Growers and spray contractors need to treat weed patches, orchard corners and wet ground that a tractor can't reach. They want a battery-powered spraying quadcopter that one person can carry in a pickup, set up at the field edge and refill many times a day. We sell through farm dealers from a catalogue, so buyers expect ordinary spray tips, the battery packs they already charge, and repairs with hand tools.

The operator must know how much liquid is left and see the ground live. The aircraft works in rain, dust and spray mist, and is washed down daily.

| Need | Target or limit |
|---|---|
| Payload; tank | 9.1 kg; 9.5 L |
| Take-off mass, full payload | 25 kg at most (small-aircraft rules) |
| Hover at full payload | 0.18 h on one pack, at 2,900 W |
| Full-throttle lift | 160 N from each rotor |
| Space with rotors turning | 1.9 × 1.9 m, 500 mm high |
| Space when carried | 900 × 700 × 500 mm; made ready without tools |
| Existing pack | 44.4 V, 16 Ah, 4.2 kg; body 136 × 78 mm, 280 mm high with its strap, blade plug; changed without tools |
| Spray | at least 3 L/min at 3 bar; swath at least 5 m from 2.5 m up; standard fan tips |
| Liquid the pump can't reach | 0.3 L at most, 10° nose down |
| Remaining liquid, shown in flight | within 0.3 L |
| Camera view | steady; level to straight down, 100° to either side |
| Hard landing | 3 times take-off weight on four feet |
| Surroundings | 0 to 40 °C, rain, dust, wash-down |
| Volume | 150 a year |
| Works cost without battery | US$7,000 at most |

## Design

## Lifting a full tank for eleven minutes

The 25 kg limit less 9.1 kg of payload leaves 15.9 kg, so I budget 15.3 kg for the aircraft with its pack. The pieces add up to about 17.5 kg, and I size everything for the resulting 26.6 kg: 26.6 × 9.81 / 4 = 65 N per rotor in hover.

Large, slow rotors save power. The motors stand 612 mm from the centre, so neighbours are 865 mm apart. Rotors of 814 mm leave 51 mm between tips. Rotors of 700 mm would need about 814/700 = 1.16 times the power, or 3,370 W, which breaks the limit.

Each rotor is driven directly by an outrunner of 100 rpm/V.

| Axis | Needed | Available |
|---|---|---|
| Rotor, hover | 2.4 N m at 2,350 rpm | 3 N m rated |
| Rotor, 160 N | 6 N m at 3,700 rpm | 6 N m peak; 6 / 0.095 = 63 A from an 80 A controller |
| Gimbal yaw | 0.25 kg, 20 mm off axis, tilted 15°: 0.013 N m | 0.1 N m |
| Gimbal roll and pitch | 0.15 kg at most, 5 mm off axis: 0.007 N m | 0.04 N m |
| Folded arm, leaning 15° | 1.5 kg × 9.81 × 0.3 m × sin 15° = 1.1 N m | about 3 N m of washer friction |

Two 6901 bearings carry each rotor. A wave washer preloads them in the direction of thrust.

The blades fold, so each turns on a 10 mm steel sleeve piloted in the hub and strap. The sleeve takes the blade's pull, estimated at 1.5 kN, and the M6 bolt only clamps. The 12 mm thick root is cored from below, because solid glass-filled nylon that thick would mould with voids.

## Fitting it into 900 × 700 mm

| Choice | Taken | Rejected, and why |
|---|---|---|
| Arms | fold sideways on an upright pin | removable: four power connections to make at every field |
| Fold axis | upright | level: lift pulls on the lock with 48 N m / 61 mm = 790 N |
| Pack | drops through the frame into a pocket in the tank | standing on the frame: strap at 383 + 280 = 663 mm |
| Liquid reading | weigh the tank | flowmeter alone: doesn't know what was filled |

At the hinge, full thrust gives 160 N × 301 mm = 48 N m. With an upright pin this becomes a couple in the fork's two cheeks, and the lock sees mainly the motor's reaction: 6 N m / 61 mm = 98 N. A rubber ring between the halves adds about 100 N to take up play. The lock is a sprung rocker whose roller sits behind a hooked tooth, so load draws it in. A sliding catch must be pulled back before the rocker can move.

Arm tubes are carbon, 40 mm across with a 1.5 mm wall. At the frame clamp they bear 160 N × 456 mm / 1,683 mm³ = 43 MPa. A 30 mm tube would bear 80 MPa and bend 2.5 times as far. The front arms fold 145° and the rear arms 121°, outside them.

## Tank and pack share the middle

The tank stands on crossbars under the frame, between two hoop legs, so the liquid stays near the rotors' centre. The pack sinks 98 mm below the tank's top, and only its head and strap stand above the cover. A funnel leads it into a ribbed sleeve with 0.2 mm of play a side, half that of its contacts. A sprung bolt holds it, and a thumb releases it.

The tank floor falls 15° from the nose to a sump, so it still drains with the nose 10° down. The sump's strainer unscrews from below and empties the tank. For refilling, the cap at the nose comes off by hand in two and a half turns.

Four 10 kg load cells sit in two crossbars. With about 2 kg of tank and pump, each carries (9.1 + 2) / 4 = 2.8 kg if evenly shared, and 8.3 kg in the hard landing. The spray unit takes up the rear of the tank's space, so the liquid sits forward and the front cells carry more; overload stops protect them.

Two 110° tips pass 1.9 L/min each at 3 bar, from a pump of 8 L/min. From 2.5 m their fans span 2 × 2.5 × tan 55° = 7.1 m in still air.

## A camera beside the tank's nose

The three-axis gimbal hangs on four rubber balls below the front left arm's hinge. Its leads run inside the arm and down through the mount.

## What the cost aim decides

Carbon laminate frame plates would be lighter. I take 2 mm aluminium, cut by laser, because it costs less and accepts clinched standoffs. This choice, with the aluminium hinges and crossbars, costs mass. Small brackets are printed in nylon powder, which saves a mould for each.

| Pieces | Material | Process, and what it asks |
|---|---|---|
| Shell, cover | ASA | injection moulded; slides for barbs and loops |
| Blades | PA6-GF30 | injection moulded, one mould per hand; drafted cores |
| Tank | HDPE | rotationally moulded; rounded edges, openings cut later |
| Frame plates | aluminium 6061-T6 | laser cut, painted |
| Pump rack, gimbal plates | aluminium 5052-H32 | laser cut; the rack is bent |
| Hinges, levers, arm seats, pods, bells, hubs, crossbars | aluminium 6061-T6 | milled |
| Legs | aluminium 6061-T6 | bent soft on one radius, then aged |
| Hinge pins | alloy steel 42CrMo4 | turned |
| Shafts, rollers, blade sleeves | stainless steel 303 | turned |
| Battery well, leg sockets, tank feet, gimbal arms, catches | PA12 | nylon powder printing |
| Tank cap | acetal | turned |
| Seals | foam, EPDM, FKM | cut from sheet, foam and EPDM by laser |

I buy the frameless motors, bearings, controllers, pack, autopilot, radio, radars, pump, valve, flowmeter, load cells, carbon tubes and fasteners.

## Leads through a folding arm

Each arm carries a power pair and a signal lead. Folding takes 55 mm of extra length, which a coil in the outer tube pays out. The tank's electrics meet in one junction box, joined to the body by a single plugged cable. Hoses use push-in fittings. Varnished boards, foam under the cover and a gasket under the dock guard against water.

## Assembly and service

1. Fit the belly panel, radars and antennas to the shell, then the lower plate with its electronics.
2. Build the arms aside, push them in and clamp them with M5 screws at 3 N m.
3. Fit the upper plate with the battery well, then screw the dock's leads to the power board through the plate's window.
4. Fit the legs, then the tank with its crossbars and load cells.
5. Hang the gimbal, plug in the leads and snap on the cover.
6. Fit the propellers and dock the pack.

The cover lifts off for access to the plugs. Lifting out the pack isolates the aircraft. Blades, pods, pump and valve are screwed on, so hand tools change them; an arm tube is glued into its hinge half and comes with it.

## Check against the brief

| Target | Verdict |
|---|---|
| Payload, tank | To be tested in flight. The tank holds 9.5 L, but water must stop at 9.1 L to keep to 9.1 kg |
| Take-off mass | **Missed**: about 26.6 kg. Where 25 kg applies, carry 7.5 kg. For the full payload, 26.6 − 25 = 1.6 kg must come out of the whole airframe, as the plates, hinges, pods and crossbars weigh only about 3 kg together; what thinning yields, and what carbon would cost, has to be worked out piece by piece |
| Hover | To be tested; 0.18 h × 2,900 W = 522 Wh of the pack's 710 Wh |
| 160 N lift | To be tested; it uses the motor's whole peak torque, and 3,700 / 100 = 37 V before winding losses, so the pack's sag at full throttle has to be worked out first |
| Space, rotors turning | Met: 1,680 mm square, 445 mm to the pack's strap |
| Space when carried | Met as drawn: about 813 × 600 × 445 mm with the pack in, by hand. To be checked again with the gimbal ahead of the nose, which may add 700 − 600 = 100 mm at most |
| Existing pack | Released by thumb, but the fit isn't shown: the ribs leave 136.4 × 78.4 mm for a body of 136 × 78 mm, and powder printing strays by about 0.3 mm. The ribs must be printed with stock and finished to a gauge; the printed sleeve's 0.2 mm of play then needs a trial with real packs |
| Flow | To be tested; the two tips, standard 110-05 fans in bayonet caps, are rated at 3.8 L/min at 3 bar |
| Swath | To be tested; the nozzles are only 104 mm apart and rotor wash shapes the spray |
| Liquid left | To be tested; estimated 0.14 L |
| Liquid reading | To be tested, with hoses and leads connected |
| Camera view | **Missed** on one side: the range is ±150°, but turned inward past the nose the camera faces the tank. The yaw arm also passes a leg by only about 1.2 mm at 65°, on soft mounts. The gimbal must move to a bracket ahead of the tank's nose, clear of tank, legs, filler cap and the front radar's view; its reach, folded space and added mass are still open. Steadiness and the live picture over the radio link are to be tested |
| Hard landing | To be tested; the leg tube bears about 66 MPa of 240, the nylon sockets are unproven, and their stress must be calculated before the test |
| Surroundings | To be tested; in the shell's recesses and across its corners the cover's foam only bridges the seam, so the shell's rim needs a flange under it there. The heat of controllers and pack at 40 °C, and the pack's output at 0 °C, are still to be worked out |
| Volume | Not shown: only shell, cover and blades need injection moulds, but the machine hours for 150 sets of milled and printed pieces have to be added up |
| Cost | Not costed; laser-cut aluminium plates and printed nylon serve it, but all made and bought pieces must be priced against US$7,000 before release |

Two more weak spots remain. The lower edge of the blade's bore is its most stressed place and needs a spin and fatigue test. The tank can be overfilled to about 11.4 L, so the operator must heed the weight reading. As a reading can be missed, the autopilot must also refuse to start the rotors while the load cells show more than the permitted payload: 9.1 kg, or 7.5 kg where the 25 kg limit applies.

Open points, not yet in the model that follows; all hold up its release:

- 1.6 kg less airframe
- gimbal ahead of the nose
- flange under the cover's foam
- stock on the battery well's ribs
- autopilot's overload interlock

design.py (build123d, millimetres) builds the pieces and their assembly, and ends with product, the parts list, where each made piece names the folder of its shop programs. Its other words: bodies: what moves as one, the first standing still; joins: how the copies of a body hold; joints: a tree, each at 0 in the pose drawn; stops: copies that meet at the end of a range; springs: their two ends; cables: drawn only; order: each copy with the way it comes from, and how far; show: about six seconds of the product at work; carries: the load of its use; yearly: how many are made in a year; spec: the ratings, loads, sizes and flows of such a product; drives: what moves each axis; tools: tool points with their payload; balances: it walks, flies, swims or balances. Part 1 of 4:

FILE: design.py
"""Spraying quadcopter with folding arms, a weighed 9.5 L tank, a top-loading battery and a gimbal camera."""
from functools import cache
from math import atan, cos, degrees, hypot, radians, sin, sqrt, tan

from build123d import *


ADD, CUT, KEEP = Mode.ADD, Mode.SUBTRACT, Mode.INTERSECT
BOTH, LEAD = (1, -1), 0.5

# Airframe. The nose points to -y; an arm's own x runs outward along its tube.
ARM_Z = 358
ARMS = {"front left": (225, -1), "front right": (315, 1), "rear right": (45, -1), "rear left": (135, 1)}  # angle, side of the fold pin
MOTOR_AT = 612
TUBE_D, TUBE_WALL, GLUE_GAP = 40, 1.5, 0.3  # glass beads in the epoxy centre each tube, and keep its carbon off the aluminium
ROOT_TUBE_FROM, HINGE_AT = 112, 311
KEY_D, KEY_L, KEY_HOLE, SEAT_KEY, BASE_KEYS, SLEEVE_KEYS = 4, 6, 4.05, 16, (-58, -38), (14, 34)  # dowels that clock and retain the tubes

# Centre frame: two plates with a split seat for each arm between them
PLATE_T = 2
SEAT_AT, SEAT_L, SEAT_W, SEAT_H, SEAT_GAP, SEAT_SLOT, SEAT_THREAD = 134, 44, 60, 23, 0.5, 18, 9
SEAT_WINDOW_L, SEAT_WINDOW_W = 20, 36
SEAT_HOLES, SEAT_CLAMPS, SEAT_RAIL = [(i * 17, j * 25.5) for i in BOTH for j in BOTH], [(0, j * 25.5) for j in BOTH], 5.5
LOWER_PLATE_Z, UPPER_PLATE_Z = ARM_Z - SEAT_H - PLATE_T, ARM_Z + SEAT_H
DECK_Z, LOFT_Z = LOWER_PLATE_Z + PLATE_T, UPPER_PLATE_Z + PLATE_T
FRAME_POST_D, FRAME_POST_THREAD = 9, 11

# Body: quarter outlines, from the nose round to the side
FLOOR_T, SHELL_WALL, REBATE, RIM_Z, SKIRT_Z, TOP_Z = 2, 2.2, 1.2, 386, 387, 403
RIM_SEAL_T, WELL_SEAL_T, WELL_SEAL_W, FOAM_SQUEEZE = 1.5, 2, 3, 0.3
BELLY_Z = LOWER_PLATE_Z - FLOOR_T
COVER_TOP = [(33, 153), (44, 131), (100, 131), (131, 100), (131, 45), (148, 35)]
COVER_SKIRT = [(36.5, 161), (49, 139), (104, 139), (139, 104), (139, 52), (157, 36)]
WALL_Y, SEAL_AT, SEAL_HOLE = 134.5, 167.5, 44
SHELL_RIM = [(34, 161), (48, WALL_Y), (84, WALL_Y), (85.5, 139), (99, 139), (139, 99), (139, 85.5), (WALL_Y, 84), (WALL_Y, 55), (157, 35.5)]
SHELL_FOOT = [(28, 175), (49, 135.5), (83, 135.5), (85, 143), (96, 143), (143, 96), (143, 85), (135.5, 83), (135.5, 58), (170, 25)]
SHELL_LEVELS = [(BELLY_Z, SHELL_FOOT, -0.1), (BELLY_Z + 5, SHELL_FOOT, 0), (RIM_Z - 10, SHELL_RIM, 0), (RIM_Z, SHELL_RIM, 0.2)]  # height, outline, draft
CATCH_X, CATCH_Z, CATCH_W, CATCH_BARB, CATCH_PLAY = 63, 378, 11, 0.6, 0.1
LOOP_Y, LOOP_W, LOOP_T, LOOP_BAR = COVER_SKIRT[2][1], 22, 1.7, 3
TOE_AT, TOE_W, TOE_H, TOE_NOTCH = (90.5, 143), 10, 5, 4
MOUTH_W, MOUTH_D, BAY_W, BAY_END = 170, 106, 90, 91

# Battery and its dock
BATTERY_Y, BATTERY_W, BATTERY_D, BATTERY_FOOT, BATTERY_TOP = 3, 136, 78, 165, 407
LEDGE_Z, SHELF_Z, PLUG_Y, PLUG_Z, BOLT_Z = 385, 360, 53, 378, 388
SLEEVE_W, SLEEVE_D = BATTERY_W + 2, BATTERY_D + 2
WELL_TOP = TOP_Z - SHELL_WALL - WELL_SEAL_T * (1 - FOAM_SQUEEZE)
GUIDE_PLAY, GUIDE_W, GUIDE_RAMP, GUIDE_X, GUIDE_Y, LUG_X, LUG_Y = 0.2, 6, 10, 56, 26, 74, 14
BOLT_NOSE, BOLT_BITE, BOLT_L, BOLT_H, BOLT_RAMP = 59, 4, 26, 12, 25
BOLT_PIN_Y, BOLT_SEAT_Y, BOLT_TRAVEL, BOLT_GUIDE, BOLT_PLAY, TOOL_HOLE = 71.5, 94, 5, 17, 0.4, 6.5
WELL_SCREWS = [(i * 92, j * 22) for i in BOTH for j in BOTH]
BLADES_X, CONTACT_T, CONTACT_W, CONTACT_L, CONTACT_PLAY = (-16, -12, -8, -4, 4, 8, 12, 16), 1.5, 9, 11, 0.4  # the outer two carry the pack's data
SOCKET_SCREW_X, PLINTH, DOCK_GASKET_T, DOCK_BASE, DOCK_TAIL = 22, 2, 1.5, (54, 17), (30, 8)
DOCK_Z = SHELF_Z + PLINTH + 0.8 * DOCK_GASKET_T

# Avionics
BOARD_T, BOARD_Z = 1.6, 339
POWER_BOARD_Y, POWER_BOARD_W, POWER_BOARD_D = 88, 92, 76
POWER_BOARD_HOLES = [(i * x, y) for i in BOTH for x, y in ((41, 33), (21, -33))]
TERMINALS, TERMINAL_D, TERMINAL_H, TERMINAL_HOLE, RING_LUG_T = [(i * 9, 15) for i in BOTH], 9, 8, 4.4, 1.2
OUTLET_X, OUTLET_Y = 52, {"front": -27, "rear": -9}
POWER_PLUGS = {"autopilot": (-25, 33), "rear radar": (-8, 33), "sky radar": (5, 33), "radio": (-29, 24), "battery": (18, 33), "payload": (29, 26)}
PAYLOAD_BOARD_AT, PAYLOAD_BOARD_W, PAYLOAD_BOARD_D = (105, 5), 56, 62
PAYLOAD_BOARD_HOLES = [(i * 23.5, j * 26.5) for i in BOTH for j in BOTH]
PAYLOAD_PLUGS = {"power": (12, 22), "autopilot": (-8, -22), "right radar": (22, -5), "umbilical": (0, 7)}
AUTOPILOT_Y, RADIO_AT, RECEIVER_Y, SKY_RADAR = -78, (-104, 5), -92, (-113, 5, 90)
ANTENNAS, ANTENNA_D, ANTENNA_H = [(i * 31, -i * 144.5) for i in BOTH], 9, 48
UNIT_SCREW, PAD_T = 17, 3
RADARS = [(0, -150, 0), (147, 0, 90), (0, 150, 180), (-147, 0, 270)]
RADAR_W, RADAR_H, RADAR_T = 48, 32, 12
GROMMET_AT, GROMMET_HOLE = (33, 137.5), 16

# Arm hinge: x from the fold pin along the arm, y toward the pin's side
PIN_Y, PIN_D, BUSH_D, BUSH_BORE, BUSH_L, KNUCKLE_R, FOLD = 27, 6, 8, 6.1, 21.3, 6.5, 145
DRAG_D, DRAG_T, DRAG_SEAT, BUTT_RING, BUTT_CORD, BUTT_GROOVE = 13, 2, 1.6, 37, 2, (2.8, 1.5)  # friction washers, and the O-ring between the halves
BUSH_LEAD, BUSH_GRIP, DOWEL_GRIP, RUNNING, LOCK_PLAY = 0.3, 0.06, 0.02, 0.05, 0.15
PIN_FLOAT, PIN_WASHER_T, PIN_KEY, PIN_KEY_DEPTH = 0.1, 0.8, 4, 2.5
SLEEVE_R, SLEEVE_FROM, RIB_FROM, HOOD_FROM, BUTT_X, HOOD_TO = 22.5, -74, -68, -14, -7, 43
HOOD_Z, HOOD_Y, RIB_FILLET, RAMP_TO = 26.5, -27, 6.5, -44
OCTAGON, OCTAGON_TO, SHOULDER, SHOULDER_D, KNUCKLE_TO, SLEEVE_BEVEL, LEVER_BEVEL = 23, 58, 3, 34, 11, 0.8, 2
STOP_Y = round(PIN_Y + (-BUTT_X + (PIN_Y - OCTAGON) * sin(radians(FOLD))) * -tan(radians(FOLD)) - (PIN_Y - OCTAGON) * cos(radians(FOLD)), 2)
LEVER_PIVOT, LEVER_SWING, LEVER_FROM, LEVER_TO, LEVER_BACK, LEVER_Z, LEVER_WALL = (9, -33.5), 10, -49, 60, -46, 12.5, 2.5
ROLLER_AT, ROLLER_D, ROLLER_L, TOOTH_FROM, TOOTH_TIP, TOOTH_W = (53, -34), 6, 19, 44, -39.5, 15
TOOTH_HOOK, PAD_Y, PAD_TO = 0.8, -24, -32
LEVER_PIN, ROLLER_PIN, LUG_Z = 4, 3, LEVER_Z - LEVER_WALL - 0.2
SPRING_X, SPRING_D, SPRING_WIRE, SPRING_COILS, SPRING_L, SPRING_FREE, SPRING_SEAT, SPRING_HOLE = -22, 7, 0.8, 8, 19, 26, 1.5, 7.4
# Safety catch: a slide in the lever's tail whose nose stands on an anvil of the base
SAFETY_FROM, SAFETY_NOSE, SAFETY_Y, SAFETY_TRAVEL, SAFETY_PIN, ANVIL_FROM = -55, -8, (-43.4, -37.3), 5, (-44, -40.35), -12
SAFETY_SPRING_D, SAFETY_WIRE, SAFETY_COILS, SAFETY_SPRING_L, SAFETY_SPRING_FREE = 4, 0.4, 9, 12, 16

# Motor pod: z from the arm's axis, x from the rotor's axis
POD_R, POD_FLOOR, POD_DECK, POD_WALL, DECK_T = 45, -18, 8, 1.6, 2.5
CLAMP_FROM, CLAMP_TO, TUBE_END, CLAMP_HALF, CLAMP_TOP = -105, -49, -55, 22.5, 24.5
EAR_Y, EAR_Z, EAR_TO, SLIT, SLIT_TO = 31, 7, -77, 1.5, -75
CLAMP_SCREWS = [(x, j * 26.8) for x in (-97, -85) for j in BOTH]
KEY_SCREWS = (-90, -67)
LID_R, LID_T, FIN_H, LID_SCREW_R = 44, 2, 3, 38.5
PHASE_HOLE, LEAD_HOLE_D, LEAD_HOLE_Z, LID_THREAD, NOTCH_DEPTH = (32, 0), 19, -6, 8, 1.5
# Outrunner with an 81 x 20 stator on two 6901 bearings
STATOR_R, STATOR_BORE, STATOR_Z, STATOR_H, SLOTS, POLES = 40.5, 36, 14, 20, 36, 42
SHAFT_D, BEARING_D, BEARING_W, PILOT_D, CARRIER_SCREW_R = 12, 24, 6, 28, 20.5
LOWER_BEARING_Z, UPPER_BEARING_Z = POD_DECK - 2, STATOR_Z + STATOR_H - BEARING_W
BEARING_SEAT_R, FLOATING_SEAT_R, JOURNAL_R = (BEARING_D - 0.014) / 2, (BEARING_D + 0.014) / 2, (SHAFT_D - 0.008) / 2  # N7, H7, h6
WAVE_GAP, WAVE_H, WAVE_T = 1.5, 1.8, 0.3
SPACER_D, SPACER_BORE, SPACER_L = 15, 12.1, UPPER_BEARING_Z - LOWER_BEARING_Z - BEARING_W
SHAFT_HOLE, SHAFT_THREAD_TO = 6.8, LOWER_BEARING_Z + 14
RING_R, RING_BORE_R, RING_Z, BELL_Z, BELL_TOP, BELL_R = 45.5, 43.5, 9.5, 39.5, 45.5, 46.5
BELL_VENTS, BELL_VENT_R, BELL_VENT_D = 10, 30, 13
BELL_BORE, BELL_BOSS_R, BELL_HUB_R, BELL_HUB_Z, BELL_LIP_R, BELL_LIP_Z, BELL_WEB = SHAFT_D - 0.04, 7.8, 20, 37.5, 41.5, 36.5, (40.5, 43)

# Folding propeller: the hub's x runs from pivot to pivot
PIVOT_R, HUB_TOP, HUB_SCREW_R, HUB_FLANGE, SPIGOT_D = 43, 58, 15.5, 4.5, 16
WASHER_T, NYLON_T, HUB_PAD_R, BLADE_GAP, STRAP_T, STRAP_BOSS = 1.6, 0.5, 12, 14.7, 3, 1.5
ROOT_R, ROOT_T, ROOT_RIM_T = 15, 12, 9.6  # a blade's eye
RUBBER_T = 2  # squeezed 15%
HUB_RELIEF, SPIGOT_DEPTH, BLADE_SLEEVE_D, BLADE_BOLT_HOLE, HUB_PILOT, STRAP_PILOT = 2, 3.3, 10, 6.2, 2, 1.5
SLEEVE_L, SLEEVE_PLAY, SLEEVE_LEAD = HUB_PILOT + BLADE_GAP + STRAP_PILOT, 0.03, 0.2
BLADE_Z, STRAP_Z = HUB_TOP + NYLON_T + ROOT_T / 2, HUB_TOP + BLADE_GAP
BLADE_FOLD, BLADE_LAG, POST_R, NECK_HALF = 105, 3.5, 4, 14.8
NECK_END, NECK_BLEND = 18, 20  # the square neck and its run into the aerofoil, fuller than a solid one since a moulding is cored
POST_X = round(PIVOT_R - (NECK_HALF + POST_R) / sin(radians(BLADE_FOLD)), 2)
# x from the pivot; leading edge y, z; trailing edge y, z; thickness
BLADE_ROWS = [(1, NECK_HALF, 0, -NECK_HALF, 0, 9.8), (16, NECK_HALF, 0, -14.9, 0, ROOT_T), (29, 15.3, 1.5, -18.5, -2.8, 12.2), (50, 17, 7, -29, -11, 7.3), (75, 18, 9, -35, -14, 4.7),
              (105, 17.5, 9.5, -35, -12.5, 4.2), (140, 15.5, 9, -33, -9, 4), (180, 13.5, 8, -30, -6, 3.8), (240, 11.5, 6, -23, -3.5, 3.2),
              (300, 9.5, 4, -16, -2.5, 2.7), (340, 8.5, 2, -10.5, -2, 2.3), (364, 6, 0.5, -6.5, -1.5, 2)]
CORE_ROOF, CORE_R, CORE_FROM = 3, 9.6, 7.5  # grooves under the neck
CORE_PINS, CORE_PIN_D = 5, 3  # blind holes under the eye
# At the blade's second, third and fourth row: the grooves' width; each groove's y, after the x where it starts
CORE_W = (2, 2.8, 2.6)
CORES = [(0, CORE_R, 9.8, 10), (CORE_FROM, CORE_R / 3, 2.4, 2.5), (CORE_FROM, -CORE_R / 3, -5, -5.5), (0, -CORE_R, -12.5, -14)]

# Legs: each is one flat hoop, leaning outward; u along the skid, v up the hoop from the feet
LEG_D, LEG_WALL, LEG_BEND, LEG_LEAN, LEG_RAKE, ARCH_ANGLE = 20, 1.2, 40, 15.5, 15, 45
LEG_X, LEG_Y, FOOT_U, LEG_H, LEG_END, ARCH_RUN = 202.5, 5, 163, 320, 48, 48
LEG_TOP_X, LEG_TOP_Z = LEG_X - LEG_H * sin(radians(LEG_LEAN)), LEG_D / 2 + LEG_H * cos(radians(LEG_LEAN))
LEG_RUN = (LEG_H - 2 * LEG_BEND) / cos(radians(LEG_RAKE))
LEG_TOP_U = FOOT_U - LEG_RUN * sin(radians(LEG_RAKE))
SOCKET_L, SOCKET_W, SOCKET_BOLTS, SOCKET_EAR, SOCKET_EAR_T, SOCKET_SCREW, PEG_D = 40, 32, (9, 29), -11, 12, 10, 6
SOCKET_LANDS = [(30, 12, SOCKET_EAR), (12, 10, 23)]  # width, length, place along the tube
BAR_TOP, BAR_H, BAR_W, BAR_WAIST, BAR_WEB, STRAP_DROP, STRAP_SCREW, STRAP_THREAD = 90, 24, 40, 14, 8, 11, 15.5, 8
STRAP_V = (BAR_TOP - STRAP_DROP - LEG_D / 2) / cos(radians(LEG_LEAN))
STRAP_RUN = (STRAP_V - LEG_BEND * (1 + sin(radians(LEG_RAKE)))) / cos(radians(LEG_RAKE))
BAR_Y = FOOT_U + LEG_BEND * cos(radians(LEG_RAKE)) - STRAP_RUN * sin(radians(LEG_RAKE))
BAR_X = LEG_X - STRAP_V * sin(radians(LEG_LEAN))
CELL_X, CELL_W, CELL_D, CELL_H, BAR_WALL, CELL_FLOOR, ISOLATOR_D, ISOLATOR_T = 110, 36, 30, 8, 1.6, 4, 8, 2
CELL_SCREWS = [(i * 14, j * 11) for i in BOTH for j in BOTH]
BAR_HOLLOW = [(74, 8.5, 4.2), (94, BAR_W / 2 - BAR_WALL, 18), (BAR_X - 17, BAR_W / 2 - BAR_WALL, 4.2)]  # from below

# Tank: z from the seats of its feet, y from the middle of the legs
TANK_Z, TANK_H, TANK_WALL, TANK_EDGE, KEEL = 122, 141, 2.2, 6, 8
SUMP, SUMP_Y, SUMP_W, SUMP_L = 52, -30, 88, 52  # the floor falls to it by 15 degrees from the nose
FILLER_Y, FILLER_HOLE, NECK_D, NECK_PITCH, NECK_H, CAP_D, CAP_H, GASKET_T = -216, 68, 80, 5, 16, 90, 20, 2
THREAD_RELIEF, CAP_LIFT, CAP_RECESS_D = 4, 1, NECK_D + 1.6
VENT_D, VENT_SEAT_D, VENT_SEAT_H = 4, 7, 1
POCKET_W, POCKET_D, POCKET_FLOOR = 158, 104, 24
GUTTER_X, GUTTER_W, GUTTER_FLOOR = 22, 32, 13  # drains the battery's pocket into the niche
NICHE_W, NICHE_Y, OUTLET_HOLE, DRAIN_DROP, LEVEL_X, FITTING_HOLE = 136, 75, 34, 11, 22, 16
BLEED_X, BLEED_Y, BLEED_Z, BLEED_HOLE = -22, 184, 108, 12
FOOT_T, FOOT_H, FOOT_SCREWS = 4, 31, [(13, 9), (-13, -9)]
# Spray unit behind the tank
RACK_T, RACK_BEND, RACK_FROM, RACK_BACK, RACK_FOOT, RACK_TOE, RACK_W = 2, 2, 115, 238, -14, 135, 128
RACK_SCREWS = [(i * 79, y) for i in BOTH for y in (125, 160)]
PUMP_Y, PUMP_H, PORT_Y, PORT_X = 190, 24, 220, 18
PUMP_SCREWS = [(x, PUMP_Y + y) for x in (-20, 44) for y in (-18, 6)]
JUNCTION_Y, METER_Z, VALVE_Z, NOZZLE_X, GROUND_RADAR_Y, HOSE_D, BRANCH_D = 130, 92, 32, 52, 155, 12, 8
HOSE_BEND, BRANCH_BEND, HOSE_RAMP, DRAIN_SOCKET, RETURN_SOCKET, STRAINER_THREAD, STRAINER_PITCH, STRAINER_DROP = 36, 20, 29, 19, 4, 30, 2, 24

# Gimbal: z from the underside of the front left hinge
GIMBAL_AT, GIMBAL_SPACER, DAMPER_GAP = 288, 8.5, 12
GIMBAL_SCREWS, GIMBAL_THREAD = [(-10.5, 12), (-10.5, 30)], 7
LEAD_BUSH_HOLE, LEAD_BUSH_L = 8, 4  # passes the leads' 7 mm plugs, one after the other; the bush is slit
DAMPERS = [(i * 30, j * 33) for i in BOTH for j in BOTH]
GIMBAL_MOTOR_L, YAW_MOTOR_D, TILT_MOTOR_D, GIMBAL_SCREW_R, YAW_SCREW_R, GIMBAL_ARM_T, YAW_HUB_T = 19, 42, 29, 9, 12.5, 4, 10
CAMERA_X, CAMERA_Z, CAMERA_W, CAMERA_D, ROLL_ARM_Y = 8, -113, 46, 36, 32
ROLL_X = -17.5  # from the camera's centre: the roll axis passes through the centre of mass of what it carries
YAW_Z = -GIMBAL_SPACER - DAMPER_GAP - 2 * PLATE_T
PITCH_MOTOR_X = -CAMERA_W / 2 - 10 - GIMBAL_MOTOR_L


# ---------------------------------------------------------------- features

def outline(*corners):
    """A sketch through corners (x, y), or (x, y, radius)."""
    with BuildSketch() as sketch:
        Polygon(*[c[:2] for c in corners], align=None)
        for x, y, radius in [c for c in corners if len(c) == 3]:
            fillet(sketch.vertices().sort_by_distance((x, y, 0))[0], radius)
    return sketch.sketch


def mirrored(half):
    """Corners above the x axis, and their images below it."""
    return [*half, *[(c[0], -c[1], *c[2:]) for c in half[::-1]]]


def fourfold(quarter):
    """Corners of a quarter, from the y axis round to the x axis, and their three images."""
    return mirrored([*[(-c[0], *c[1:]) for c in quarter[::-1]], *quarter])


def circle_of(radius, count, start=0):
    return [(radius * cos(radians(start + k * 360 / count)), radius * sin(radians(start + k * 360 / count))) for k in range(count)]


def turned_by(point, angle):
    return tuple(Vector(point).rotate(Axis.Z, angle))[:2]


def prism(sketch, start, end, plane=Plane.XY, mode=ADD):
    extrude(plane.offset(start) * sketch, end - start, dir=plane.z_dir, mode=mode)


def block(x, y, z, radius=0, mode=ADD):
    """A box over the ranges x, y and z, its upright edges rounded."""
    prism(outline(*[(x[i], y[j], radius)[:3 if radius else 2] for i, j in ((0, 0), (1, 0), (1, 1), (0, 1))]), *z, mode=mode)


def rounds(d, centres, start, end, plane=Plane.XY, mode=ADD):
    """Cylinders at centres of a plane, from start to end along its normal."""
    with BuildSketch() as sketch:
        with Locations(*centres):
            Circle(d / 2)
    prism(sketch.sketch, start, end, plane, mode)


def holes(d, centres, start, end, plane=Plane.XY):
    rounds(d, centres, start, end, plane, CUT)


def lead_in(d, centre, mouth, inward, plane=Plane.XY):
    """The chamfer at a bore's mouth; inward is +1 or -1 along the plane's normal."""
    add(Solid.make_cone(d / 2 + LEAD, d / 2 - LEAD, 2 * LEAD, Plane(plane.from_local_coords((*centre, mouth)), z_dir=plane.z_dir * inward)), mode=CUT)


def turn(*profile, mode=ADD, axis=Axis.Z):
    """Revolves corners (radius, height) about an upright axis."""
    revolve(Pos(axis.position) * (Plane.XZ * outline(*profile)), axis, mode=mode)


def within(quarter, inset):
    """A whole outline from its quarter, with every side moved inward."""
    corners = [Vector(c) for c in fourfold(quarter)]
    normals = [(b - a).normalized().cross(Vector(0, 0, 1)) for a, b in zip(corners, corners[1:] + corners[:1])]
    return outline(*[tuple(c + (m + n) * inset / (1 + m.dot(n)))[:2] for c, m, n in zip(corners, normals[-1:] + normals, normals)])


def facets(levels, inset=0, mode=ADD):
    """A faceted body through (height, quarter outline, inset) levels."""
    return loft([Pos(0, 0, z) * within(quarter, inset + more) for z, quarter, more in levels], ruled=True, mode=mode)


def span(size, centre=0):
    return centre - size / 2, centre + size / 2


O = [(0, 0)]


# ---------------------------------------------------------------- body and frame

def seat_holes():
    return [turned_by((SEAT_AT + x, y), angle) for angle, _ in ARMS.values() for x, y in SEAT_HOLES]


def clamp_screws():
    return [turned_by((SEAT_AT + x, y), angle) for angle, _ in ARMS.values() for x, y in SEAT_CLAMPS]


def socket_points(across, along=SOCKET_EAR):
    return [(i * LEG_TOP_X + x, LEG_Y + j * (LEG_END + along)) for i in BOTH for j in BOTH for x in across]


def shifted(points, x, y):
    return [(a + x, b + y) for a, b in points]


def unit_screws(x, y, angle=0):
    return shifted([turned_by((i * UNIT_SCREW, 0), angle) for i in BOTH], x, y)


BOARD_SCREWS = shifted(POWER_BOARD_HOLES, 0, POWER_BOARD_Y) + shifted(PAYLOAD_BOARD_HOLES, *PAYLOAD_BOARD_AT)
FRAME_POSTS = socket_points((SOCKET_SCREW, -SOCKET_SCREW))
DOCK_TERMINALS = shifted(TERMINALS, 0, POWER_BOARD_Y)


def shell_room():
    """The inside of the shell, with the rebate that takes the belly panel."""
    with BuildPart() as room:
        facets(SHELL_LEVELS, SHELL_WALL)
        facets([(BELLY_Z, SHELL_FOOT, -0.1), (LOWER_PLATE_Z, SHELL_FOOT, -0.05)], REBATE)
    return room.part


def catch_loft(*levels):
    """Four drafted bodies through (height, width, inner y, outer y) levels, one at each catch."""
    return [loft([Pos(i * CATCH_X, j * (y0 + y1) / 2, z) * outline(*fourfold([(w / 2, (y1 - y0) / 2)])) for z, w, y0, y1 in levels], ruled=True, mode=Mode.PRIVATE) for i in BOTH for j in BOTH]


def shell_outside():
    """With a barb for each loop of the cover, and two notched toes at the foot of each corner pad."""
    tip, root, (x, y) = LOOP_Y - LOOP_T + CATCH_BARB, WALL_Y - 1, TOE_AT
    with BuildPart() as outside:
        facets(SHELL_LEVELS)
        add(catch_loft((CATCH_Z + CATCH_PLAY, CATCH_W, root, tip + 0.05), (CATCH_Z + 1, CATCH_W - 0.05, root, tip), (RIM_Z - 1, CATCH_W - 0.5, root, root + 0.5)))
        with BuildSketch(Plane.XY.offset(BELLY_Z)):
            with PolarLocations(0, 4):
                with Locations((y, x), (y, -x)):
                    Rectangle(4, TOE_W)
        extrude(amount=TOE_H, taper=2)
        holes(TOE_NOTCH, [turned_by((y + 2, j * x), 90 * k) for j in BOTH for k in range(4)], BELLY_Z + TOE_H - 2, BELLY_Z + TOE_H)
    return outside.part


@cache
def make_shell():
    """The white wall round the frame; its four bulges are the radars' windows."""
    with BuildPart() as shell:
        add(shell_outside())
        add(shell_room(), mode=CUT)
        for angle, _ in ARMS.values():
            holes(SEAL_HOLE, [(0, ARM_Z)], *span(8, SEAL_AT), Plane(Rot(0, 0, angle) * Plane.YZ.location))
    return shell.part


@cache
def make_belly_panel():
    """Closes the shell from below, and carries only shell, cover, radars and antennas"""
    with BuildPart() as panel:
        prism(within(SHELL_FOOT, REBATE + 0.05), 0, FLOOR_T)
        block(span(SLEEVE_W + 5), span(SLEEVE_D + 5, BATTERY_Y), (0, FLOOR_T), 3.5, CUT)
        holes(9, seat_holes(), 0, FLOOR_T)
        for width, length, along in SOCKET_LANDS:
            for x, y in socket_points((0,), along):
                block(span(width + 0.8, x), span(length + 0.8, y), (0, FLOOR_T), 3, CUT)
        holes(7, unit_screws(*RADIO_AT, 90), 0, FLOOR_T)
        holes(3.4, [p for radar in RADARS for p in unit_screws(*radar)], 0, FLOOR_T)
        holes(3.4, ANTENNAS, 0, FLOOR_T)
        holes(GROMMET_HOLE, [GROMMET_AT], 0, FLOOR_T)
    return panel.part


COVER_LEVELS = [(SKIRT_Z, COVER_SKIRT, 0), (TOP_Z, COVER_TOP, 0)]


def loop_windows(side, reach=LOOP_Y + 1):
    """The openings of two loops, which snap over the shell's barbs."""
    with BuildPart() as windows:
        for i in BOTH:
            block(span(CATCH_W + 2, i * CATCH_X), sorted((side * (LOOP_Y - LOOP_T - 0.5), side * reach)), (CATCH_Z, SKIRT_Z))
    return windows.part


@cache
def make_cover():
    with BuildPart() as cover:
        facets(COVER_LEVELS)
        room = facets(COVER_LEVELS, SHELL_WALL + 0.2, Mode.PRIVATE)
        add(room.split(Plane.XY.offset(TOP_Z - SHELL_WALL), Keep.BOTTOM), mode=CUT)
        add(catch_loft((CATCH_Z - LOOP_BAR, LOOP_W - 0.4, LOOP_Y - LOOP_T, LOOP_Y - 0.15), (SKIRT_Z, LOOP_W, LOOP_Y - LOOP_T - 0.15, LOOP_Y)))
        add([loop_windows(side) for side in BOTH], mode=CUT)
        prism(mouth(), TOP_Z - SHELL_WALL, TOP_Z, mode=CUT)
    return cover.part


def mouth(grow=0):
    """The battery's opening, with the bay of its lock behind."""
    w, d, b, e = MOUTH_W / 2 + grow, MOUTH_D / 2 + grow, BAY_W / 2 + grow, BAY_END + grow
    right = [(w, 1 - d), (w, 1 + d), (b, 1 + d), (b, e - 14), (b - 14, e)]
    return outline(*right, *[(-x, y) for x, y in right[::-1]])


def bay(grow=0):
    b, e = BAY_W / 2 + grow, BAY_END + grow
    return outline((b, BATTERY_Y), (b, e - 14), (b - 14, e), (14 - b, e), (-b, e - 14), (-b, BATTERY_Y))


@cache
def make_well():
    """A funnel that runs into the battery's sleeve, whose ribs hold the pack within half the play of its contacts. Water leaves between the ribs, and the socket stands above it on a plinth."""
    wall, w, d, floor = 2, SLEEVE_W / 2, SLEEVE_D / 2, BOLT_NOSE + BOLT_BITE + 0.5
    with BuildPart() as well:
        for grow, flare, mode in ((wall, WELL_SEAL_W, ADD), (0, 0, CUT)):
            low = LOFT_Z if grow else LEDGE_Z
            loft([Pos(0, BATTERY_Y, low) * outline(*fourfold([(w + flare, d + flare)])), Pos(0, 1, WELL_TOP) * outline(*fourfold([(MOUTH_W / 2 + flare, MOUTH_D / 2 + flare)]))], mode=mode)
            block(span(SLEEVE_W + 2 * grow), span(SLEEVE_D + 2 * grow, BATTERY_Y), (BELLY_Z, LEDGE_Z), 3 * bool(grow), mode)
            block(span(2 * (LUG_X + 1 + grow)), span(2 * (LUG_Y + 1 + grow), BATTERY_Y), (low, LEDGE_Z + 8), mode=mode)  # notches for the pack's lugs
            prism(bay(grow), SHELF_Z - grow, WELL_TOP, mode=mode)
            if grow:
                prism(bay(flare), WELL_TOP - wall, WELL_TOP)
                for x, y in WELL_SCREWS:
                    block(sorted((x + 4 * x / abs(x), x - 17 * x / abs(x))), span(8, y), (LOFT_Z, LOFT_Z + 10), 3)
        for i in BOTH:
            rib = lambda face, pack: outline((i * (face + 1), BELLY_Z), (i * (face + 1), LEDGE_Z), (i * face, LEDGE_Z), (i * (pack / 2 + GUIDE_PLAY), LEDGE_Z - GUIDE_RAMP), (i * (pack / 2 + GUIDE_PLAY), BELLY_Z))
            for j in BOTH:
                prism(rib(w, BATTERY_W), *span(GUIDE_W, j * GUIDE_Y - BATTERY_Y), Plane.XZ)
                prism(Pos(BATTERY_Y, 0) * rib(d, BATTERY_D), *span(GUIDE_W, j * GUIDE_X), Plane.YZ)
        holes(2.4, WELL_SCREWS, LOFT_Z, LOFT_Z + 10)
        block(span(DOCK_BASE[0]), span(DOCK_BASE[1], PLUG_Y), (SHELF_Z, SHELF_Z + PLINTH), 2)
        block((-BOLT_GUIDE, BOLT_GUIDE), (floor, BOLT_SEAT_Y + 2), (BOLT_Z - 3, BOLT_Z + 10))
        for i in BOTH:
            block(span(2, i * (BOLT_GUIDE - 1)), (floor, BAY_END), (SHELF_Z, BOLT_Z))
        block((-12.3, 12.3), (floor, BAY_END), (BOLT_Z, WELL_TOP), mode=CUT)
        holes(SPRING_HOLE, [(BOLT_Z + 5, 0)], BAY_END, BOLT_SEAT_Y, Plane.ZX)
        holes(3.2, [(BOLT_PIN_Y, BOLT_Z + 5)], -BOLT_GUIDE, BOLT_GUIDE, Plane.YZ)
        holes(TOOL_HOLE, [(BOLT_PIN_Y, BOLT_Z + 5)], BOLT_GUIDE + 1, BAY_W, Plane.YZ)
        holes(3.4, [(i * SOCKET_SCREW_X, PLUG_Y) for i in BOTH], SHELF_Z - wall, DOCK_Z)
        block(span(DOCK_TAIL[0] + 0.2), span(DOCK_TAIL[1] + 0.2, PLUG_Y), (SHELF_Z - wall, DOCK_Z), 2, CUT)
    return well.part


def make_well_seal():
    """Between the well's rim and the cover"""
    with BuildPart() as seal:
        prism(mouth(WELL_SEAL_W + 1), 0, WELL_SEAL_T)
        prism(mouth(0.3), 0, WELL_SEAL_T, mode=CUT)
    return seal.part


def make_rim_seal():
    """In the seam between shell and cover"""
    with BuildPart() as seal:
        prism(within(COVER_SKIRT, 0.6), 0, RIM_SEAL_T)
        prism(within(SHELL_RIM, 2 * SHELL_WALL), 0, RIM_SEAL_T, mode=CUT)
        for i in BOTH:
            for j in BOTH:
                block(span(LOOP_W + 1, i * CATCH_X), span(2 * LOOP_T + 1.6, j * LOOP_Y), (0, RIM_SEAL_T), mode=CUT)
    return seal.part


def make_dock_gasket():
    """Under the dock's socket"""
    with BuildPart() as gasket:
        block(span(DOCK_BASE[0]), span(DOCK_BASE[1]), (0, DOCK_GASKET_T), 2)
        block(span(DOCK_TAIL[0] + 0.4), span(DOCK_TAIL[1] + 0.4), (0, DOCK_GASKET_T), 2, CUT)
        holes(3.2, [(i * SOCKET_SCREW_X, 0) for i in BOTH], 0, DOCK_GASKET_T)
    return gasket.part


@cache
def make_battery_bolt():
    """The battery pushes it aside by the ramp on its nose; a thumb draws it back"""
    with BuildPart() as bolt:
        prism(outline((0, 0), (BOLT_L, 0), (BOLT_L, 10), (10, 10), (10, BOLT_H + 2), (6, BOLT_H + 2), ((BOLT_H - 1) * tan(radians(BOLT_RAMP)), BOLT_H), (0, 1)), -12, 12, Plane.YZ)
        slot = BOLT_PIN_Y - BOLT_NOSE
        prism(outline((slot - BOLT_TRAVEL - 1.5, 3.35, 1.4), (slot + 1.5, 3.35, 1.4), (slot + 1.5, 6.65, 1.4), (slot - BOLT_TRAVEL - 1.5, 6.65, 1.4)), -12, 12, Plane.YZ, CUT)
        holes(SPRING_HOLE, [(5, 0)], BOLT_SEAT_Y - SPRING_L - BOLT_NOSE, BOLT_L, Plane.ZX)
    return bolt.part


@cache
def make_lower_plate():
    with BuildPart() as plate:
        prism(outline(*fourfold([(50, 127, 4), (56, 131, 4), (92, 131, 6), (131, 92, 6), (131, 51, 4), (135, 45, 4)])), 0, PLATE_T)
        block(span(SLEEVE_W + 5), span(SLEEVE_D + 5, BATTERY_Y), (0, PLATE_T), 3.5, CUT)
        block((-32, 32), span(48, POWER_BOARD_Y), (0, PLATE_T), 8, CUT)
        block(span(32, PAYLOAD_BOARD_AT[0]), span(40, PAYLOAD_BOARD_AT[1]), (0, PLATE_T), 8, CUT)
        holes(26, [turned_by((SEAT_AT, 0), angle) for angle, _ in ARMS.values()], 0, PLATE_T)
        holes(4.5, seat_holes(), 0, PLATE_T)
        holes(4.2, BOARD_SCREWS, 0, PLATE_T)
        holes(4.5, FRAME_POSTS, 0, PLATE_T)
        block(span(26, RADIO_AT[0]), span(22, RADIO_AT[1]), (0, PLATE_T), 6, CUT)
        block((-34, 34), span(22, AUTOPILOT_Y), (0, PLATE_T), 8, CUT)
        holes(3.4, unit_screws(*RADIO_AT, 90), 0, PLATE_T)
    return plate.part


@cache
def make_upper_plate():
    with BuildPart() as plate:
        prism(outline(*fourfold([(30, 128, 4), (42, 119, 4), (74, 119, 4), (83, 131, 4), (92, 131, 4), (131, 92, 4), (131, 83, 4), (120, 70, 6), (120, 58, 6), (134, 48, 6)])), 0, PLATE_T)
        block(span(SLEEVE_W + 5), span(SLEEVE_D + 5, BATTERY_Y), (0, PLATE_T), 3.5, CUT)
        prism(bay(3.5), 0, PLATE_T, mode=CUT)
        block((-16, 16), (BAY_END - 5, DOCK_TERMINALS[0][1] + 7), (0, PLATE_T), 5, CUT)  # for the battery's terminals
        block((99, 126), span(56, PAYLOAD_BOARD_AT[1]), (0, PLATE_T), 6, CUT)  # for the payload board's plugs
        block(span(26, SKY_RADAR[0]), span(22, SKY_RADAR[1]), (0, PLATE_T), 6, CUT)
        for i in BOTH:
            block(span(22, i * 38), (-104, -54), (0, PLATE_T), 7, CUT)
        holes(26, [turned_by((SEAT_AT, 0), angle) for angle, _ in ARMS.values()], 0, PLATE_T)
        holes(4.5, seat_holes() + FRAME_POSTS, 0, PLATE_T)
        holes(6, clamp_screws(), 0, PLATE_T)  # for the key
        holes(3.4, WELL_SCREWS + unit_screws(0, RECEIVER_Y) + unit_screws(*SKY_RADAR), 0, PLATE_T)
    return plate.part


def make_frame_post():
    """Two stand over each leg socket, and share its moment between the plates"""
    with BuildPart() as post:
        rounds(FRAME_POST_D, O, 0, 2 * SEAT_H)
        holes(4, O, 0, FRAME_POST_THREAD)
        holes(4, O, 2 * SEAT_H - FRAME_POST_THREAD, 2 * SEAT_H)
    return post.part


@cache
def make_seat(tapped=True):
    """Half of an arm's clamp, standing on its plate. Two deep rails lead the pull of the M5 screws, tightened to 3 N m, into the ribs round the tube."""
    with BuildPart() as seat:
        block(span(SEAT_L), span(SEAT_W), (0, SEAT_H - SEAT_GAP), 3)
        block(span(SEAT_WINDOW_L), span(SEAT_WINDOW_W), (0, SEAT_H), 4.5, CUT)
        block(span(SEAT_SLOT), span(SEAT_W), (0, SEAT_RAIL), mode=CUT)
        holes(TUBE_D, [(0, SEAT_H)], -SEAT_L / 2, SEAT_L / 2, Plane.YZ)
        holes(5 if tapped else 5.5, SEAT_CLAMPS, 0, SEAT_H)
        holes(4, SEAT_HOLES, 0, SEAT_THREAD)
        if not tapped:
            holes(KEY_D - DOWEL_GRIP, [(SEAT_KEY, 0)], 0, SEAT_H)
    return seat.part


def make_seat_cap():
    return make_seat(tapped=False)


@cache
def make_power_board():
    with BuildPart() as board:
        block(span(POWER_BOARD_W), span(POWER_BOARD_D), (0, BOARD_T))
        holes(3.2, POWER_BOARD_HOLES, 0, BOARD_T)
        holes(TERMINAL_HOLE, TERMINALS, 0, BOARD_T)
    return board.part


@cache
def make_payload_board():
    with BuildPart() as board:
        block(span(PAYLOAD_BOARD_W), span(PAYLOAD_BOARD_D), (0, BOARD_T))
        holes(3.2, PAYLOAD_BOARD_HOLES, 0, BOARD_T)
    return board.part


# ---------------------------------------------------------------- arm hinge

def ribbed_section():
    """The root sleeve from its end: gussets on the pin's side, a rib above and below, and the spring's pad."""
    r, reach = RIB_FILLET, SLEEVE_R + RIB_FILLET
    low, high, pad = [(sign * sqrt(reach ** 2 - z ** 2), z) for sign, z in ((1, 1.5 + r), (1, HOOD_Z - 2.5 - r), (-1, 5.5 + r))]
    rib = (-8 - r, sqrt(reach ** 2 - (8 + r) ** 2))
    foot = lambda centre: (centre[0] * SLEEVE_R / reach, centre[1] * SLEEVE_R / reach)
    with BuildSketch() as sketch:
        with BuildLine():
            Polyline((STOP_Y, 0), (STOP_Y, 1.5), (low[0], 1.5))
            RadiusArc((low[0], 1.5), foot(low), r)
            RadiusArc(foot(low), foot(high), -SLEEVE_R)
            RadiusArc(foot(high), (high[0], high[1] + r), r)
            Polyline((high[0], high[1] + r), (STOP_Y, high[1] + r), (STOP_Y, HOOD_Z), (-8, HOOD_Z), (-8, rib[1]))
            RadiusArc((-8, rib[1]), foot(rib), r)
            RadiusArc(foot(rib), foot(pad), -SLEEVE_R)
            RadiusArc(foot(pad), (pad[0], 5.5), r)
            Polyline((pad[0], 5.5), (HOOD_Y, 5.5), (HOOD_Y, 0), (STOP_Y, 0))
        make_face()
        with Locations((7, reach - 0.6)):
            Circle(r, mode=CUT)
        mirror(about=Plane.XZ)
    return sketch.sketch


@cache
def make_hinge_base(gimbal=False):
    """The fixed half: a ribbed sleeve on the root tube, and a hood that is the fork for the pin, which takes the outer arm's bending moment."""
    with BuildPart() as base:
        prism(ribbed_section(), RIB_FROM, HOOD_FROM, Plane.YZ)
        prism(outline(*mirrored([(STOP_Y, HOOD_Z), (HOOD_Y + 14, HOOD_Z), (HOOD_Y, HOOD_Z - 14)])), HOOD_FROM, HOOD_TO, Plane.YZ)
        prism(outline(*mirrored([(STOP_Y + 1, OCTAGON + 0.1), (-12.2, OCTAGON + 0.1, RIB_FILLET), (-OCTAGON - 1, 11.3, RIB_FILLET)])), BUTT_X, HOOD_TO, Plane.YZ, CUT)
        prism(outline((RIB_FROM, PAD_Y), (PAD_TO, PAD_Y, 9), (PAD_TO + 5.5, HOOD_Y), (HOOD_TO, HOOD_Y), (HOOD_TO, 6), (5, STOP_Y, 12), (-40, STOP_Y, 20), (RIB_FROM, SLEEVE_R + 1)), -HOOD_Z, HOOD_Z, mode=KEEP)
        prism(outline(*mirrored([(RIB_FROM, SLEEVE_R + 0.5), (RAMP_TO, HOOD_Z), (HOOD_TO, HOOD_Z)])), -50, 50, Plane.XZ, KEEP)
        rounds(2 * SLEEVE_R - 0.5, O, SLEEVE_FROM, RIB_FROM, Plane.YZ)
        x, y = LEVER_PIVOT
        anvil = SAFETY_Y[1] + 0.1
        prism(outline((ANVIL_FROM, HOOD_Y), (ANVIL_FROM, anvil, 0.5), (x - 11, anvil, 9), (x - 4, y - 5.5, 5), (x + 7, y - 5.5, 5), (x + 7, HOOD_Y)), -LUG_Z, LUG_Z)
        holes(TUBE_D + GLUE_GAP, O, SLEEVE_FROM, BUTT_X - SHOULDER, Plane.YZ)
        holes(SHOULDER_D, O, BUTT_X - SHOULDER, BUTT_X, Plane.YZ)
        lead_in(TUBE_D + GLUE_GAP, (0, 0), SLEEVE_FROM, 1, Plane.YZ)
        holes(PIN_D, [(0, PIN_Y)], -HOOD_Z, HOOD_Z)
        holes(LEVER_PIN - DOWEL_GRIP, [LEVER_PIVOT], -HOOD_Z, HOOD_Z)
        for i in BOTH:
            lead_in(PIN_D, (0, PIN_Y), i * HOOD_Z, -i)
        holes(SPRING_HOLE, [(0, SPRING_X)], HOOD_Y, HOOD_Y + SPRING_SEAT, Plane.ZX)
        holes(KEY_D - DOWEL_GRIP, [(0, x) for x in BASE_KEYS], HOOD_Y, 0, Plane.ZX)
        if gimbal:
            holes(3, GIMBAL_SCREWS, HOOD_Z - GIMBAL_THREAD, HOOD_Z)
            holes(LEAD_BUSH_HOLE, [(GIMBAL_AT - HINGE_AT, 0)], 0, HOOD_Z)
    return base.part


def make_gimbal_hinge_base():
    return make_hinge_base(gimbal=True)


OCTAGON_CORNERS = circle_of(OCTAGON / cos(radians(22.5)), 8, 22.5)

@cache
def make_hinge_sleeve():
    """The moving half: an eight-sided sleeve with the knuckle on one side and the lock's tooth on the other."""
    blend = 3.5
    with BuildPart() as sleeve:
        prism(outline(*OCTAGON_CORNERS), BUTT_X, OCTAGON_TO, Plane.YZ)
        chamfer(sleeve.faces().sort_by(Axis.X)[-1].edges(), SLEEVE_BEVEL)
        with BuildSketch():
            reach = KNUCKLE_R + blend
            centre = (sqrt(reach ** 2 - (PIN_Y - OCTAGON - blend) ** 2), OCTAGON + blend)
            touch = (centre[0] * KNUCKLE_R / reach, PIN_Y + (centre[1] - PIN_Y) * KNUCKLE_R / reach)
            with BuildLine():
                Polyline((-KNUCKLE_R, PIN_Y), (BUTT_X, OCTAGON), (BUTT_X, 0), (KNUCKLE_TO, 0), (KNUCKLE_TO, OCTAGON), (centre[0], OCTAGON))
                RadiusArc((centre[0], OCTAGON), touch, blend)
                ThreePointArc(touch, (0, PIN_Y + KNUCKLE_R), (-KNUCKLE_R, PIN_Y))
            make_face()
        extrude(amount=OCTAGON, both=True)
        catch, crown = ROLLER_AT[0] - ROLLER_D / 2 - LOCK_PLAY, LEVER_PIVOT[1] - TOOTH_HOOK
        radius = catch - LEVER_PIVOT[0]  # struck from just outside the lever's pivot, so that load draws the roller in
        tip = (LEVER_PIVOT[0] + sqrt(radius ** 2 - (TOOTH_TIP - crown) ** 2), TOOTH_TIP)
        with BuildSketch() as tooth:
            with BuildLine():
                Polyline((catch, crown), (catch, -OCTAGON), (TOOTH_FROM, -OCTAGON), (TOOTH_FROM, TOOTH_TIP), tip)
                RadiusArc(tip, (catch, crown), -radius)
            make_face()
            for corner, edge in (((TOOTH_FROM, TOOTH_TIP), 3), (tip, 0.8)):
                fillet(tooth.vertices().sort_by_distance((*corner, 0))[0], edge)
        extrude(amount=TOOTH_W / 2, both=True)
        holes(TUBE_D + GLUE_GAP, O, BUTT_X + SHOULDER, OCTAGON_TO, Plane.YZ)
        holes(SHOULDER_D, O, BUTT_X, BUTT_X + SHOULDER, Plane.YZ)
        lead_in(TUBE_D + GLUE_GAP, (0, 0), OCTAGON_TO, -1, Plane.YZ)
        holes(BUSH_D, [(0, PIN_Y)], -OCTAGON, OCTAGON)
        for i in BOTH:
            holes(DRAG_D + 0.6, [(0, PIN_Y)], *sorted((i * OCTAGON, i * (OCTAGON - DRAG_SEAT))))
            lead_in(BUSH_D, (0, PIN_Y), i * (OCTAGON - DRAG_SEAT), -i)
        holes(KEY_D - DOWEL_GRIP, [(0, x) for x in SLEEVE_KEYS], -OCTAGON, 0, Plane.ZX)
        with BuildSketch(Plane.YZ.offset(BUTT_X)):
            Circle(BUTT_RING / 2 + BUTT_GROOVE[0])
            Circle(BUTT_RING / 2, mode=CUT)
        extrude(amount=BUTT_GROOVE[1], mode=CUT)
    return sleeve.part


@cache
def make_lever():
    """A rocker: its tail is pressed to lift the roller off the tooth; its flanges are both stops."""
    x, inner = LEVER_PIVOT[0] - 0.5, LEVER_Z - LEVER_WALL
    with BuildPart() as lever:
        tail = HOOD_Y - (x - LEVER_FROM) * tan(radians(LEVER_SWING))
        prism(outline((LEVER_FROM, LEVER_BACK, 2), (LEVER_TO, LEVER_BACK, 3), (LEVER_TO, HOOD_Y - 6), (LEVER_TO - 6, HOOD_Y), (x, HOOD_Y), (LEVER_FROM, tail, 2)), -LEVER_Z, LEVER_Z)
        prism(outline(*mirrored([(LEVER_BACK, LEVER_Z - LEVER_BEVEL), (LEVER_BACK + LEVER_BEVEL, LEVER_Z), (HOOD_Y, LEVER_Z)])), LEVER_FROM, LEVER_TO, Plane.YZ, KEEP)
        prism(outline(*mirrored([(LEVER_FROM - 5, inner), (LEVER_TO - LEVER_WALL, inner, 2.6)])), -HOOD_Y, -LEVER_BACK - LEVER_WALL, Plane.XZ, CUT)
        block((LEVER_TO - 8, LEVER_TO), (HOOD_Y - 6, HOOD_Y), (-inner, inner), mode=CUT)
        prism(outline(*mirrored([(LEVER_BACK + 3.5, 7, 2.1), (LEVER_BACK + 10, 7, 2.1)])), LEVER_TO - LEVER_WALL - 1, LEVER_TO, Plane.YZ, CUT)
        holes(LEVER_PIN + RUNNING, [LEVER_PIVOT], -LEVER_Z, LEVER_Z)
        holes(ROLLER_PIN - DOWEL_GRIP, [ROLLER_AT, SAFETY_PIN], -LEVER_Z, LEVER_Z)
        for i in BOTH:
            lead_in(LEVER_PIN + RUNNING, LEVER_PIVOT, i * LEVER_Z, -i)
        holes(SPRING_HOLE, [(0, SPRING_X)], HOOD_Y + SPRING_SEAT - SPRING_L, HOOD_Y, Plane.ZX)
    return lever.part


@cache
def make_safety_catch():
    """The thumb draws it back before it can press the lever. It springs home only when the roller is, and stands out until then"""
    (back, face), (x, y), half, r = SAFETY_Y, SAFETY_PIN, LUG_Z - 0.1, ROLLER_PIN / 2
    with BuildPart() as catch:
        prism(outline((SAFETY_NOSE, back), (SAFETY_NOSE, face - 0.6), (SAFETY_NOSE - 1, face), (LEVER_FROM, face), (SAFETY_FROM, face - 1), (SAFETY_FROM, LEVER_BACK - 2, 1.5),
                      (LEVER_FROM - 1, LEVER_BACK - 2, 1), (LEVER_FROM - 1, back)), -half, half)
        block((x - r, x + SAFETY_TRAVEL + r), span(ROLLER_PIN + 0.2, y), (-half, half), 1.4, CUT)
        prism(outline(*[(j * 3.9, SPRING_X + reach, 3.5) for j, reach in ((-1, -3.9), (1, -3.9), (1, 3.9 + SAFETY_TRAVEL), (-1, 3.9 + SAFETY_TRAVEL))]), back, face, Plane.ZX, CUT)
        holes(SAFETY_SPRING_D + 0.3, [(y, 0)], SAFETY_FROM, x + r + SAFETY_SPRING_L, Plane.YZ)
    return catch.part


PIN_SHOULDER = -2 * HOOD_Z - PIN_FLOAT
PIN_TIP, PIN_THREAD_END, PIN_NECK_D = PIN_SHOULDER - 7, PIN_SHOULDER - 1.2, 3.1
PIN_PROFILE = [(0, PIN_TIP), (1.6, PIN_TIP), (2, PIN_TIP + 0.4), (2, PIN_SHOULDER), (PIN_D / 2 - 0.22, PIN_SHOULDER), (PIN_D / 2 - 0.02, PIN_SHOULDER + 0.2),
               (PIN_D / 2 - 0.02, 0), (9, 0), (9, 1), (5, 3.5), (0, 3.5)]


@cache
def make_hinge_pin():
    """Its shank fills both cheeks of the fork; the nut seats on its shoulder and leaves the fork free."""
    with BuildPart() as pin:
        turn(*PIN_PROFILE)
        turn((PIN_NECK_D / 2, PIN_THREAD_END), (3, PIN_THREAD_END), (3, PIN_SHOULDER), (PIN_NECK_D / 2, PIN_SHOULDER), mode=CUT)
        with BuildSketch(Plane.XY.offset(PIN_PROFILE[-1][1])):
            RegularPolygon(PIN_KEY / 2, 6, major_radius=False)
        extrude(amount=-PIN_KEY_DEPTH, mode=CUT)
    return pin.part


def ring(outside, bore, length, lead=0):
    with BuildPart() as part:
        rounds(outside, O, 0, length)
        if lead:
            chamfer(part.edges().filter_by(GeomType.CIRCLE), lead)
        holes(bore, O, 0, length)
    return part.part


def make_hinge_bush():
    """Two meet in the knuckle, and the fork shuts them in; the press closes the bore by 0.06"""
    return ring(BUSH_D + BUSH_GRIP, BUSH_BORE, BUSH_L, BUSH_LEAD)


def make_roller():
    return ring(ROLLER_D, ROLLER_PIN + RUNNING, ROLLER_L, 0.3)


def make_spring(d=SPRING_D, wire=SPRING_WIRE, length=SPRING_L):
    return ring(d, d - 2 * wire, length)


def make_safety_spring():
    return make_spring(SAFETY_SPRING_D, SAFETY_WIRE, SAFETY_SPRING_L)


def make_butt_ring():
    """Squeezed by a quarter, it seals the joint and presses the tooth on the roller with about 100 N, so that nothing shakes"""
    with BuildPart() as seal:
        Torus((BUTT_RING + BUTT_CORD) / 2, BUTT_CORD / 2)
    return seal.part


ROOT_TUBE_L = HINGE_AT + BUTT_X - SHOULDER - ROOT_TUBE_FROM
OUTER_TUBE_FROM = HINGE_AT + BUTT_X + SHOULDER
OUTER_TUBE_L = MOTOR_AT + TUBE_END - OUTER_TUBE_FROM


def make_root_tube():
    with BuildPart() as tube:
        rounds(TUBE_D, O, 0, ROOT_TUBE_L, Plane.YZ)
        holes(TUBE_D - 2 * TUBE_WALL, O, 0, ROOT_TUBE_L, Plane.YZ)
        holes(LEAD_BUSH_HOLE, [(GIMBAL_AT - ROOT_TUBE_FROM, 0)], -TUBE_D, 0)
        holes(KEY_HOLE, [(SEAT_AT + SEAT_KEY - ROOT_TUBE_FROM, 0)], 0, TUBE_D)
        holes(KEY_HOLE, [(0, HINGE_AT + x - ROOT_TUBE_FROM) for x in BASE_KEYS], -TUBE_D, TUBE_D, Plane.ZX)
    return tube.part


def make_outer_tube():
    with BuildPart() as tube:
        rounds(TUBE_D, O, 0, OUTER_TUBE_L, Plane.YZ)
        holes(TUBE_D - 2 * TUBE_WALL, O, 0, OUTER_TUBE_L, Plane.YZ)
        holes(4.1, [(MOTOR_AT + x - OUTER_TUBE_FROM, 0) for x in KEY_SCREWS], 0, TUBE_D)
        holes(KEY_HOLE, [(0, HINGE_AT + x - OUTER_TUBE_FROM) for x in SLEEVE_KEYS], -TUBE_D, TUBE_D, Plane.ZX)
    return tube.part


# ---------------------------------------------------------------- motor pod

LID_SCREWS, CARRIER_SCREWS, HUB_SCREWS = circle_of(LID_SCREW_R, 4, 45), circle_of(CARRIER_SCREW_R, 4, 45), circle_of(HUB_SCREW_R, 4, 45)


def pod_room():
    with BuildSketch() as sketch:
        Circle(POD_R - POD_WALL)
        with Locations(*circle_of(LID_SCREW_R + 2, 4, 45)):
            Circle(6, mode=CUT)
        fillet([v for v in sketch.vertices() if abs(hypot(v.X, v.Y) - POD_R + POD_WALL) < 0.01 and abs(v.Y) > 1], 4.2)
    return sketch.sketch


@cache
def make_pod():
    """Clamp on the tube, deck for the motor, and a room below for its controller."""
    with BuildPart() as pod:
        for radius, start, end in ((POD_R, POD_FLOOR, POD_DECK - DECK_T), (POD_R + 1, POD_DECK - DECK_T, POD_DECK)):
            with BuildSketch(Plane.XY.offset(start)) as plan:
                Circle(radius)
                with Locations((CLAMP_TO, 0)):
                    Rectangle(20, 2 * CLAMP_HALF, align=(Align.MIN, Align.CENTER))
                fillet([v for v in plan.vertices() if CLAMP_TO + 1 < v.X < 0], 6.5)
            extrude(amount=end - start)
        section = outline((CLAMP_HALF, 10), (8, CLAMP_TOP, 8), (-8, CLAMP_TOP, 8), (-CLAMP_HALF, 10), (-CLAMP_HALF, -10), (-10, -CLAMP_HALF, 12), (10, -CLAMP_HALF, 12), (CLAMP_HALF, -10))
        prism(section, CLAMP_FROM, CLAMP_TO, Plane.YZ)
        prism(outline(*mirrored([(CLAMP_FROM, EAR_Y, 3), (EAR_TO, EAR_Y, 3), (EAR_TO, CLAMP_HALF, 4.2), (EAR_TO + 6, CLAMP_HALF)])), -EAR_Z, EAR_Z)
        holes(TUBE_D + RUNNING, O, CLAMP_FROM, TUBE_END, Plane.YZ)
        lead_in(TUBE_D + RUNNING, (0, 0), CLAMP_FROM, 1, Plane.YZ)
        block((CLAMP_FROM, SLIT_TO), (-40, 40), span(SLIT), mode=CUT)
        prism(pod_room(), POD_FLOOR, POD_DECK - DECK_T, mode=CUT)
        holes(LEAD_HOLE_D, [(0, LEAD_HOLE_Z)], TUBE_END, -POD_R + 6, Plane.YZ)
        holes(PILOT_D, O, 0, POD_DECK)
        lead_in(PILOT_D, (0, 0), POD_DECK, -1)
        holes(4.5, CARRIER_SCREWS, 0, POD_DECK)
        holes(10, [PHASE_HOLE], 0, POD_DECK)
        holes(3, LID_SCREWS, POD_FLOOR, POD_FLOOR + LID_THREAD)
        holes(4.5, CLAMP_SCREWS, 0, EAR_Z)
        holes(4, CLAMP_SCREWS, -EAR_Z, 0)
        holes(4, [(x, 0) for x in KEY_SCREWS], 0, CLAMP_TOP)
        for y in (-11, 0, 11):  # drain notches in the rim
            block((POD_R - 6, POD_R + 2), span(8, y), (POD_DECK - NOTCH_DEPTH, POD_DECK), 2.1, CUT)
    return pod.part


FINS = [(y, round(sqrt(34 ** 2 - y ** 2))) for y in range(-28, 29, 8)]


@cache
def make_pod_lid():
    """The controller's heat sink; its inner face is z = 0."""
    with BuildPart() as lid:
        rounds(2 * LID_R, O, -LID_T, 0)
        for y, half in FINS:
            block((-half, half), span(1.5, y), (-LID_T - FIN_H, -LID_T))
        holes(3.4, LID_SCREWS, -LID_T, 0)
    return lid.part


CARRIER_TOP = STATOR_Z + STATOR_H
CARRIER_OUTSIDE = [(PILOT_D / 2 - 0.32, LOWER_BEARING_Z), (PILOT_D / 2 - 0.02, LOWER_BEARING_Z + 0.3), (PILOT_D / 2 - 0.02, POD_DECK), (25, POD_DECK), (25, STATOR_Z),
                   (STATOR_BORE / 2 - 0.02, STATOR_Z), (STATOR_BORE / 2 - 0.02, CARRIER_TOP - 0.5), (STATOR_BORE / 2 - 0.52, CARRIER_TOP)]
CARRIER_INSIDE = [(FLOATING_SEAT_R + 0.3, CARRIER_TOP), (FLOATING_SEAT_R, CARRIER_TOP - 0.3), (FLOATING_SEAT_R, UPPER_BEARING_Z - WAVE_GAP), (10.5, UPPER_BEARING_Z - WAVE_GAP),
                  (10.5, LOWER_BEARING_Z + BEARING_W), (BEARING_SEAT_R, LOWER_BEARING_Z + BEARING_W), (BEARING_SEAT_R, LOWER_BEARING_Z + 0.3), (BEARING_SEAT_R + 0.3, LOWER_BEARING_Z)]


@cache
def make_carrier():
    with BuildPart() as carrier:
        turn(*CARRIER_OUTSIDE, *CARRIER_INSIDE)
        holes(4, CARRIER_SCREWS, POD_DECK, STATOR_Z)
    return carrier.part
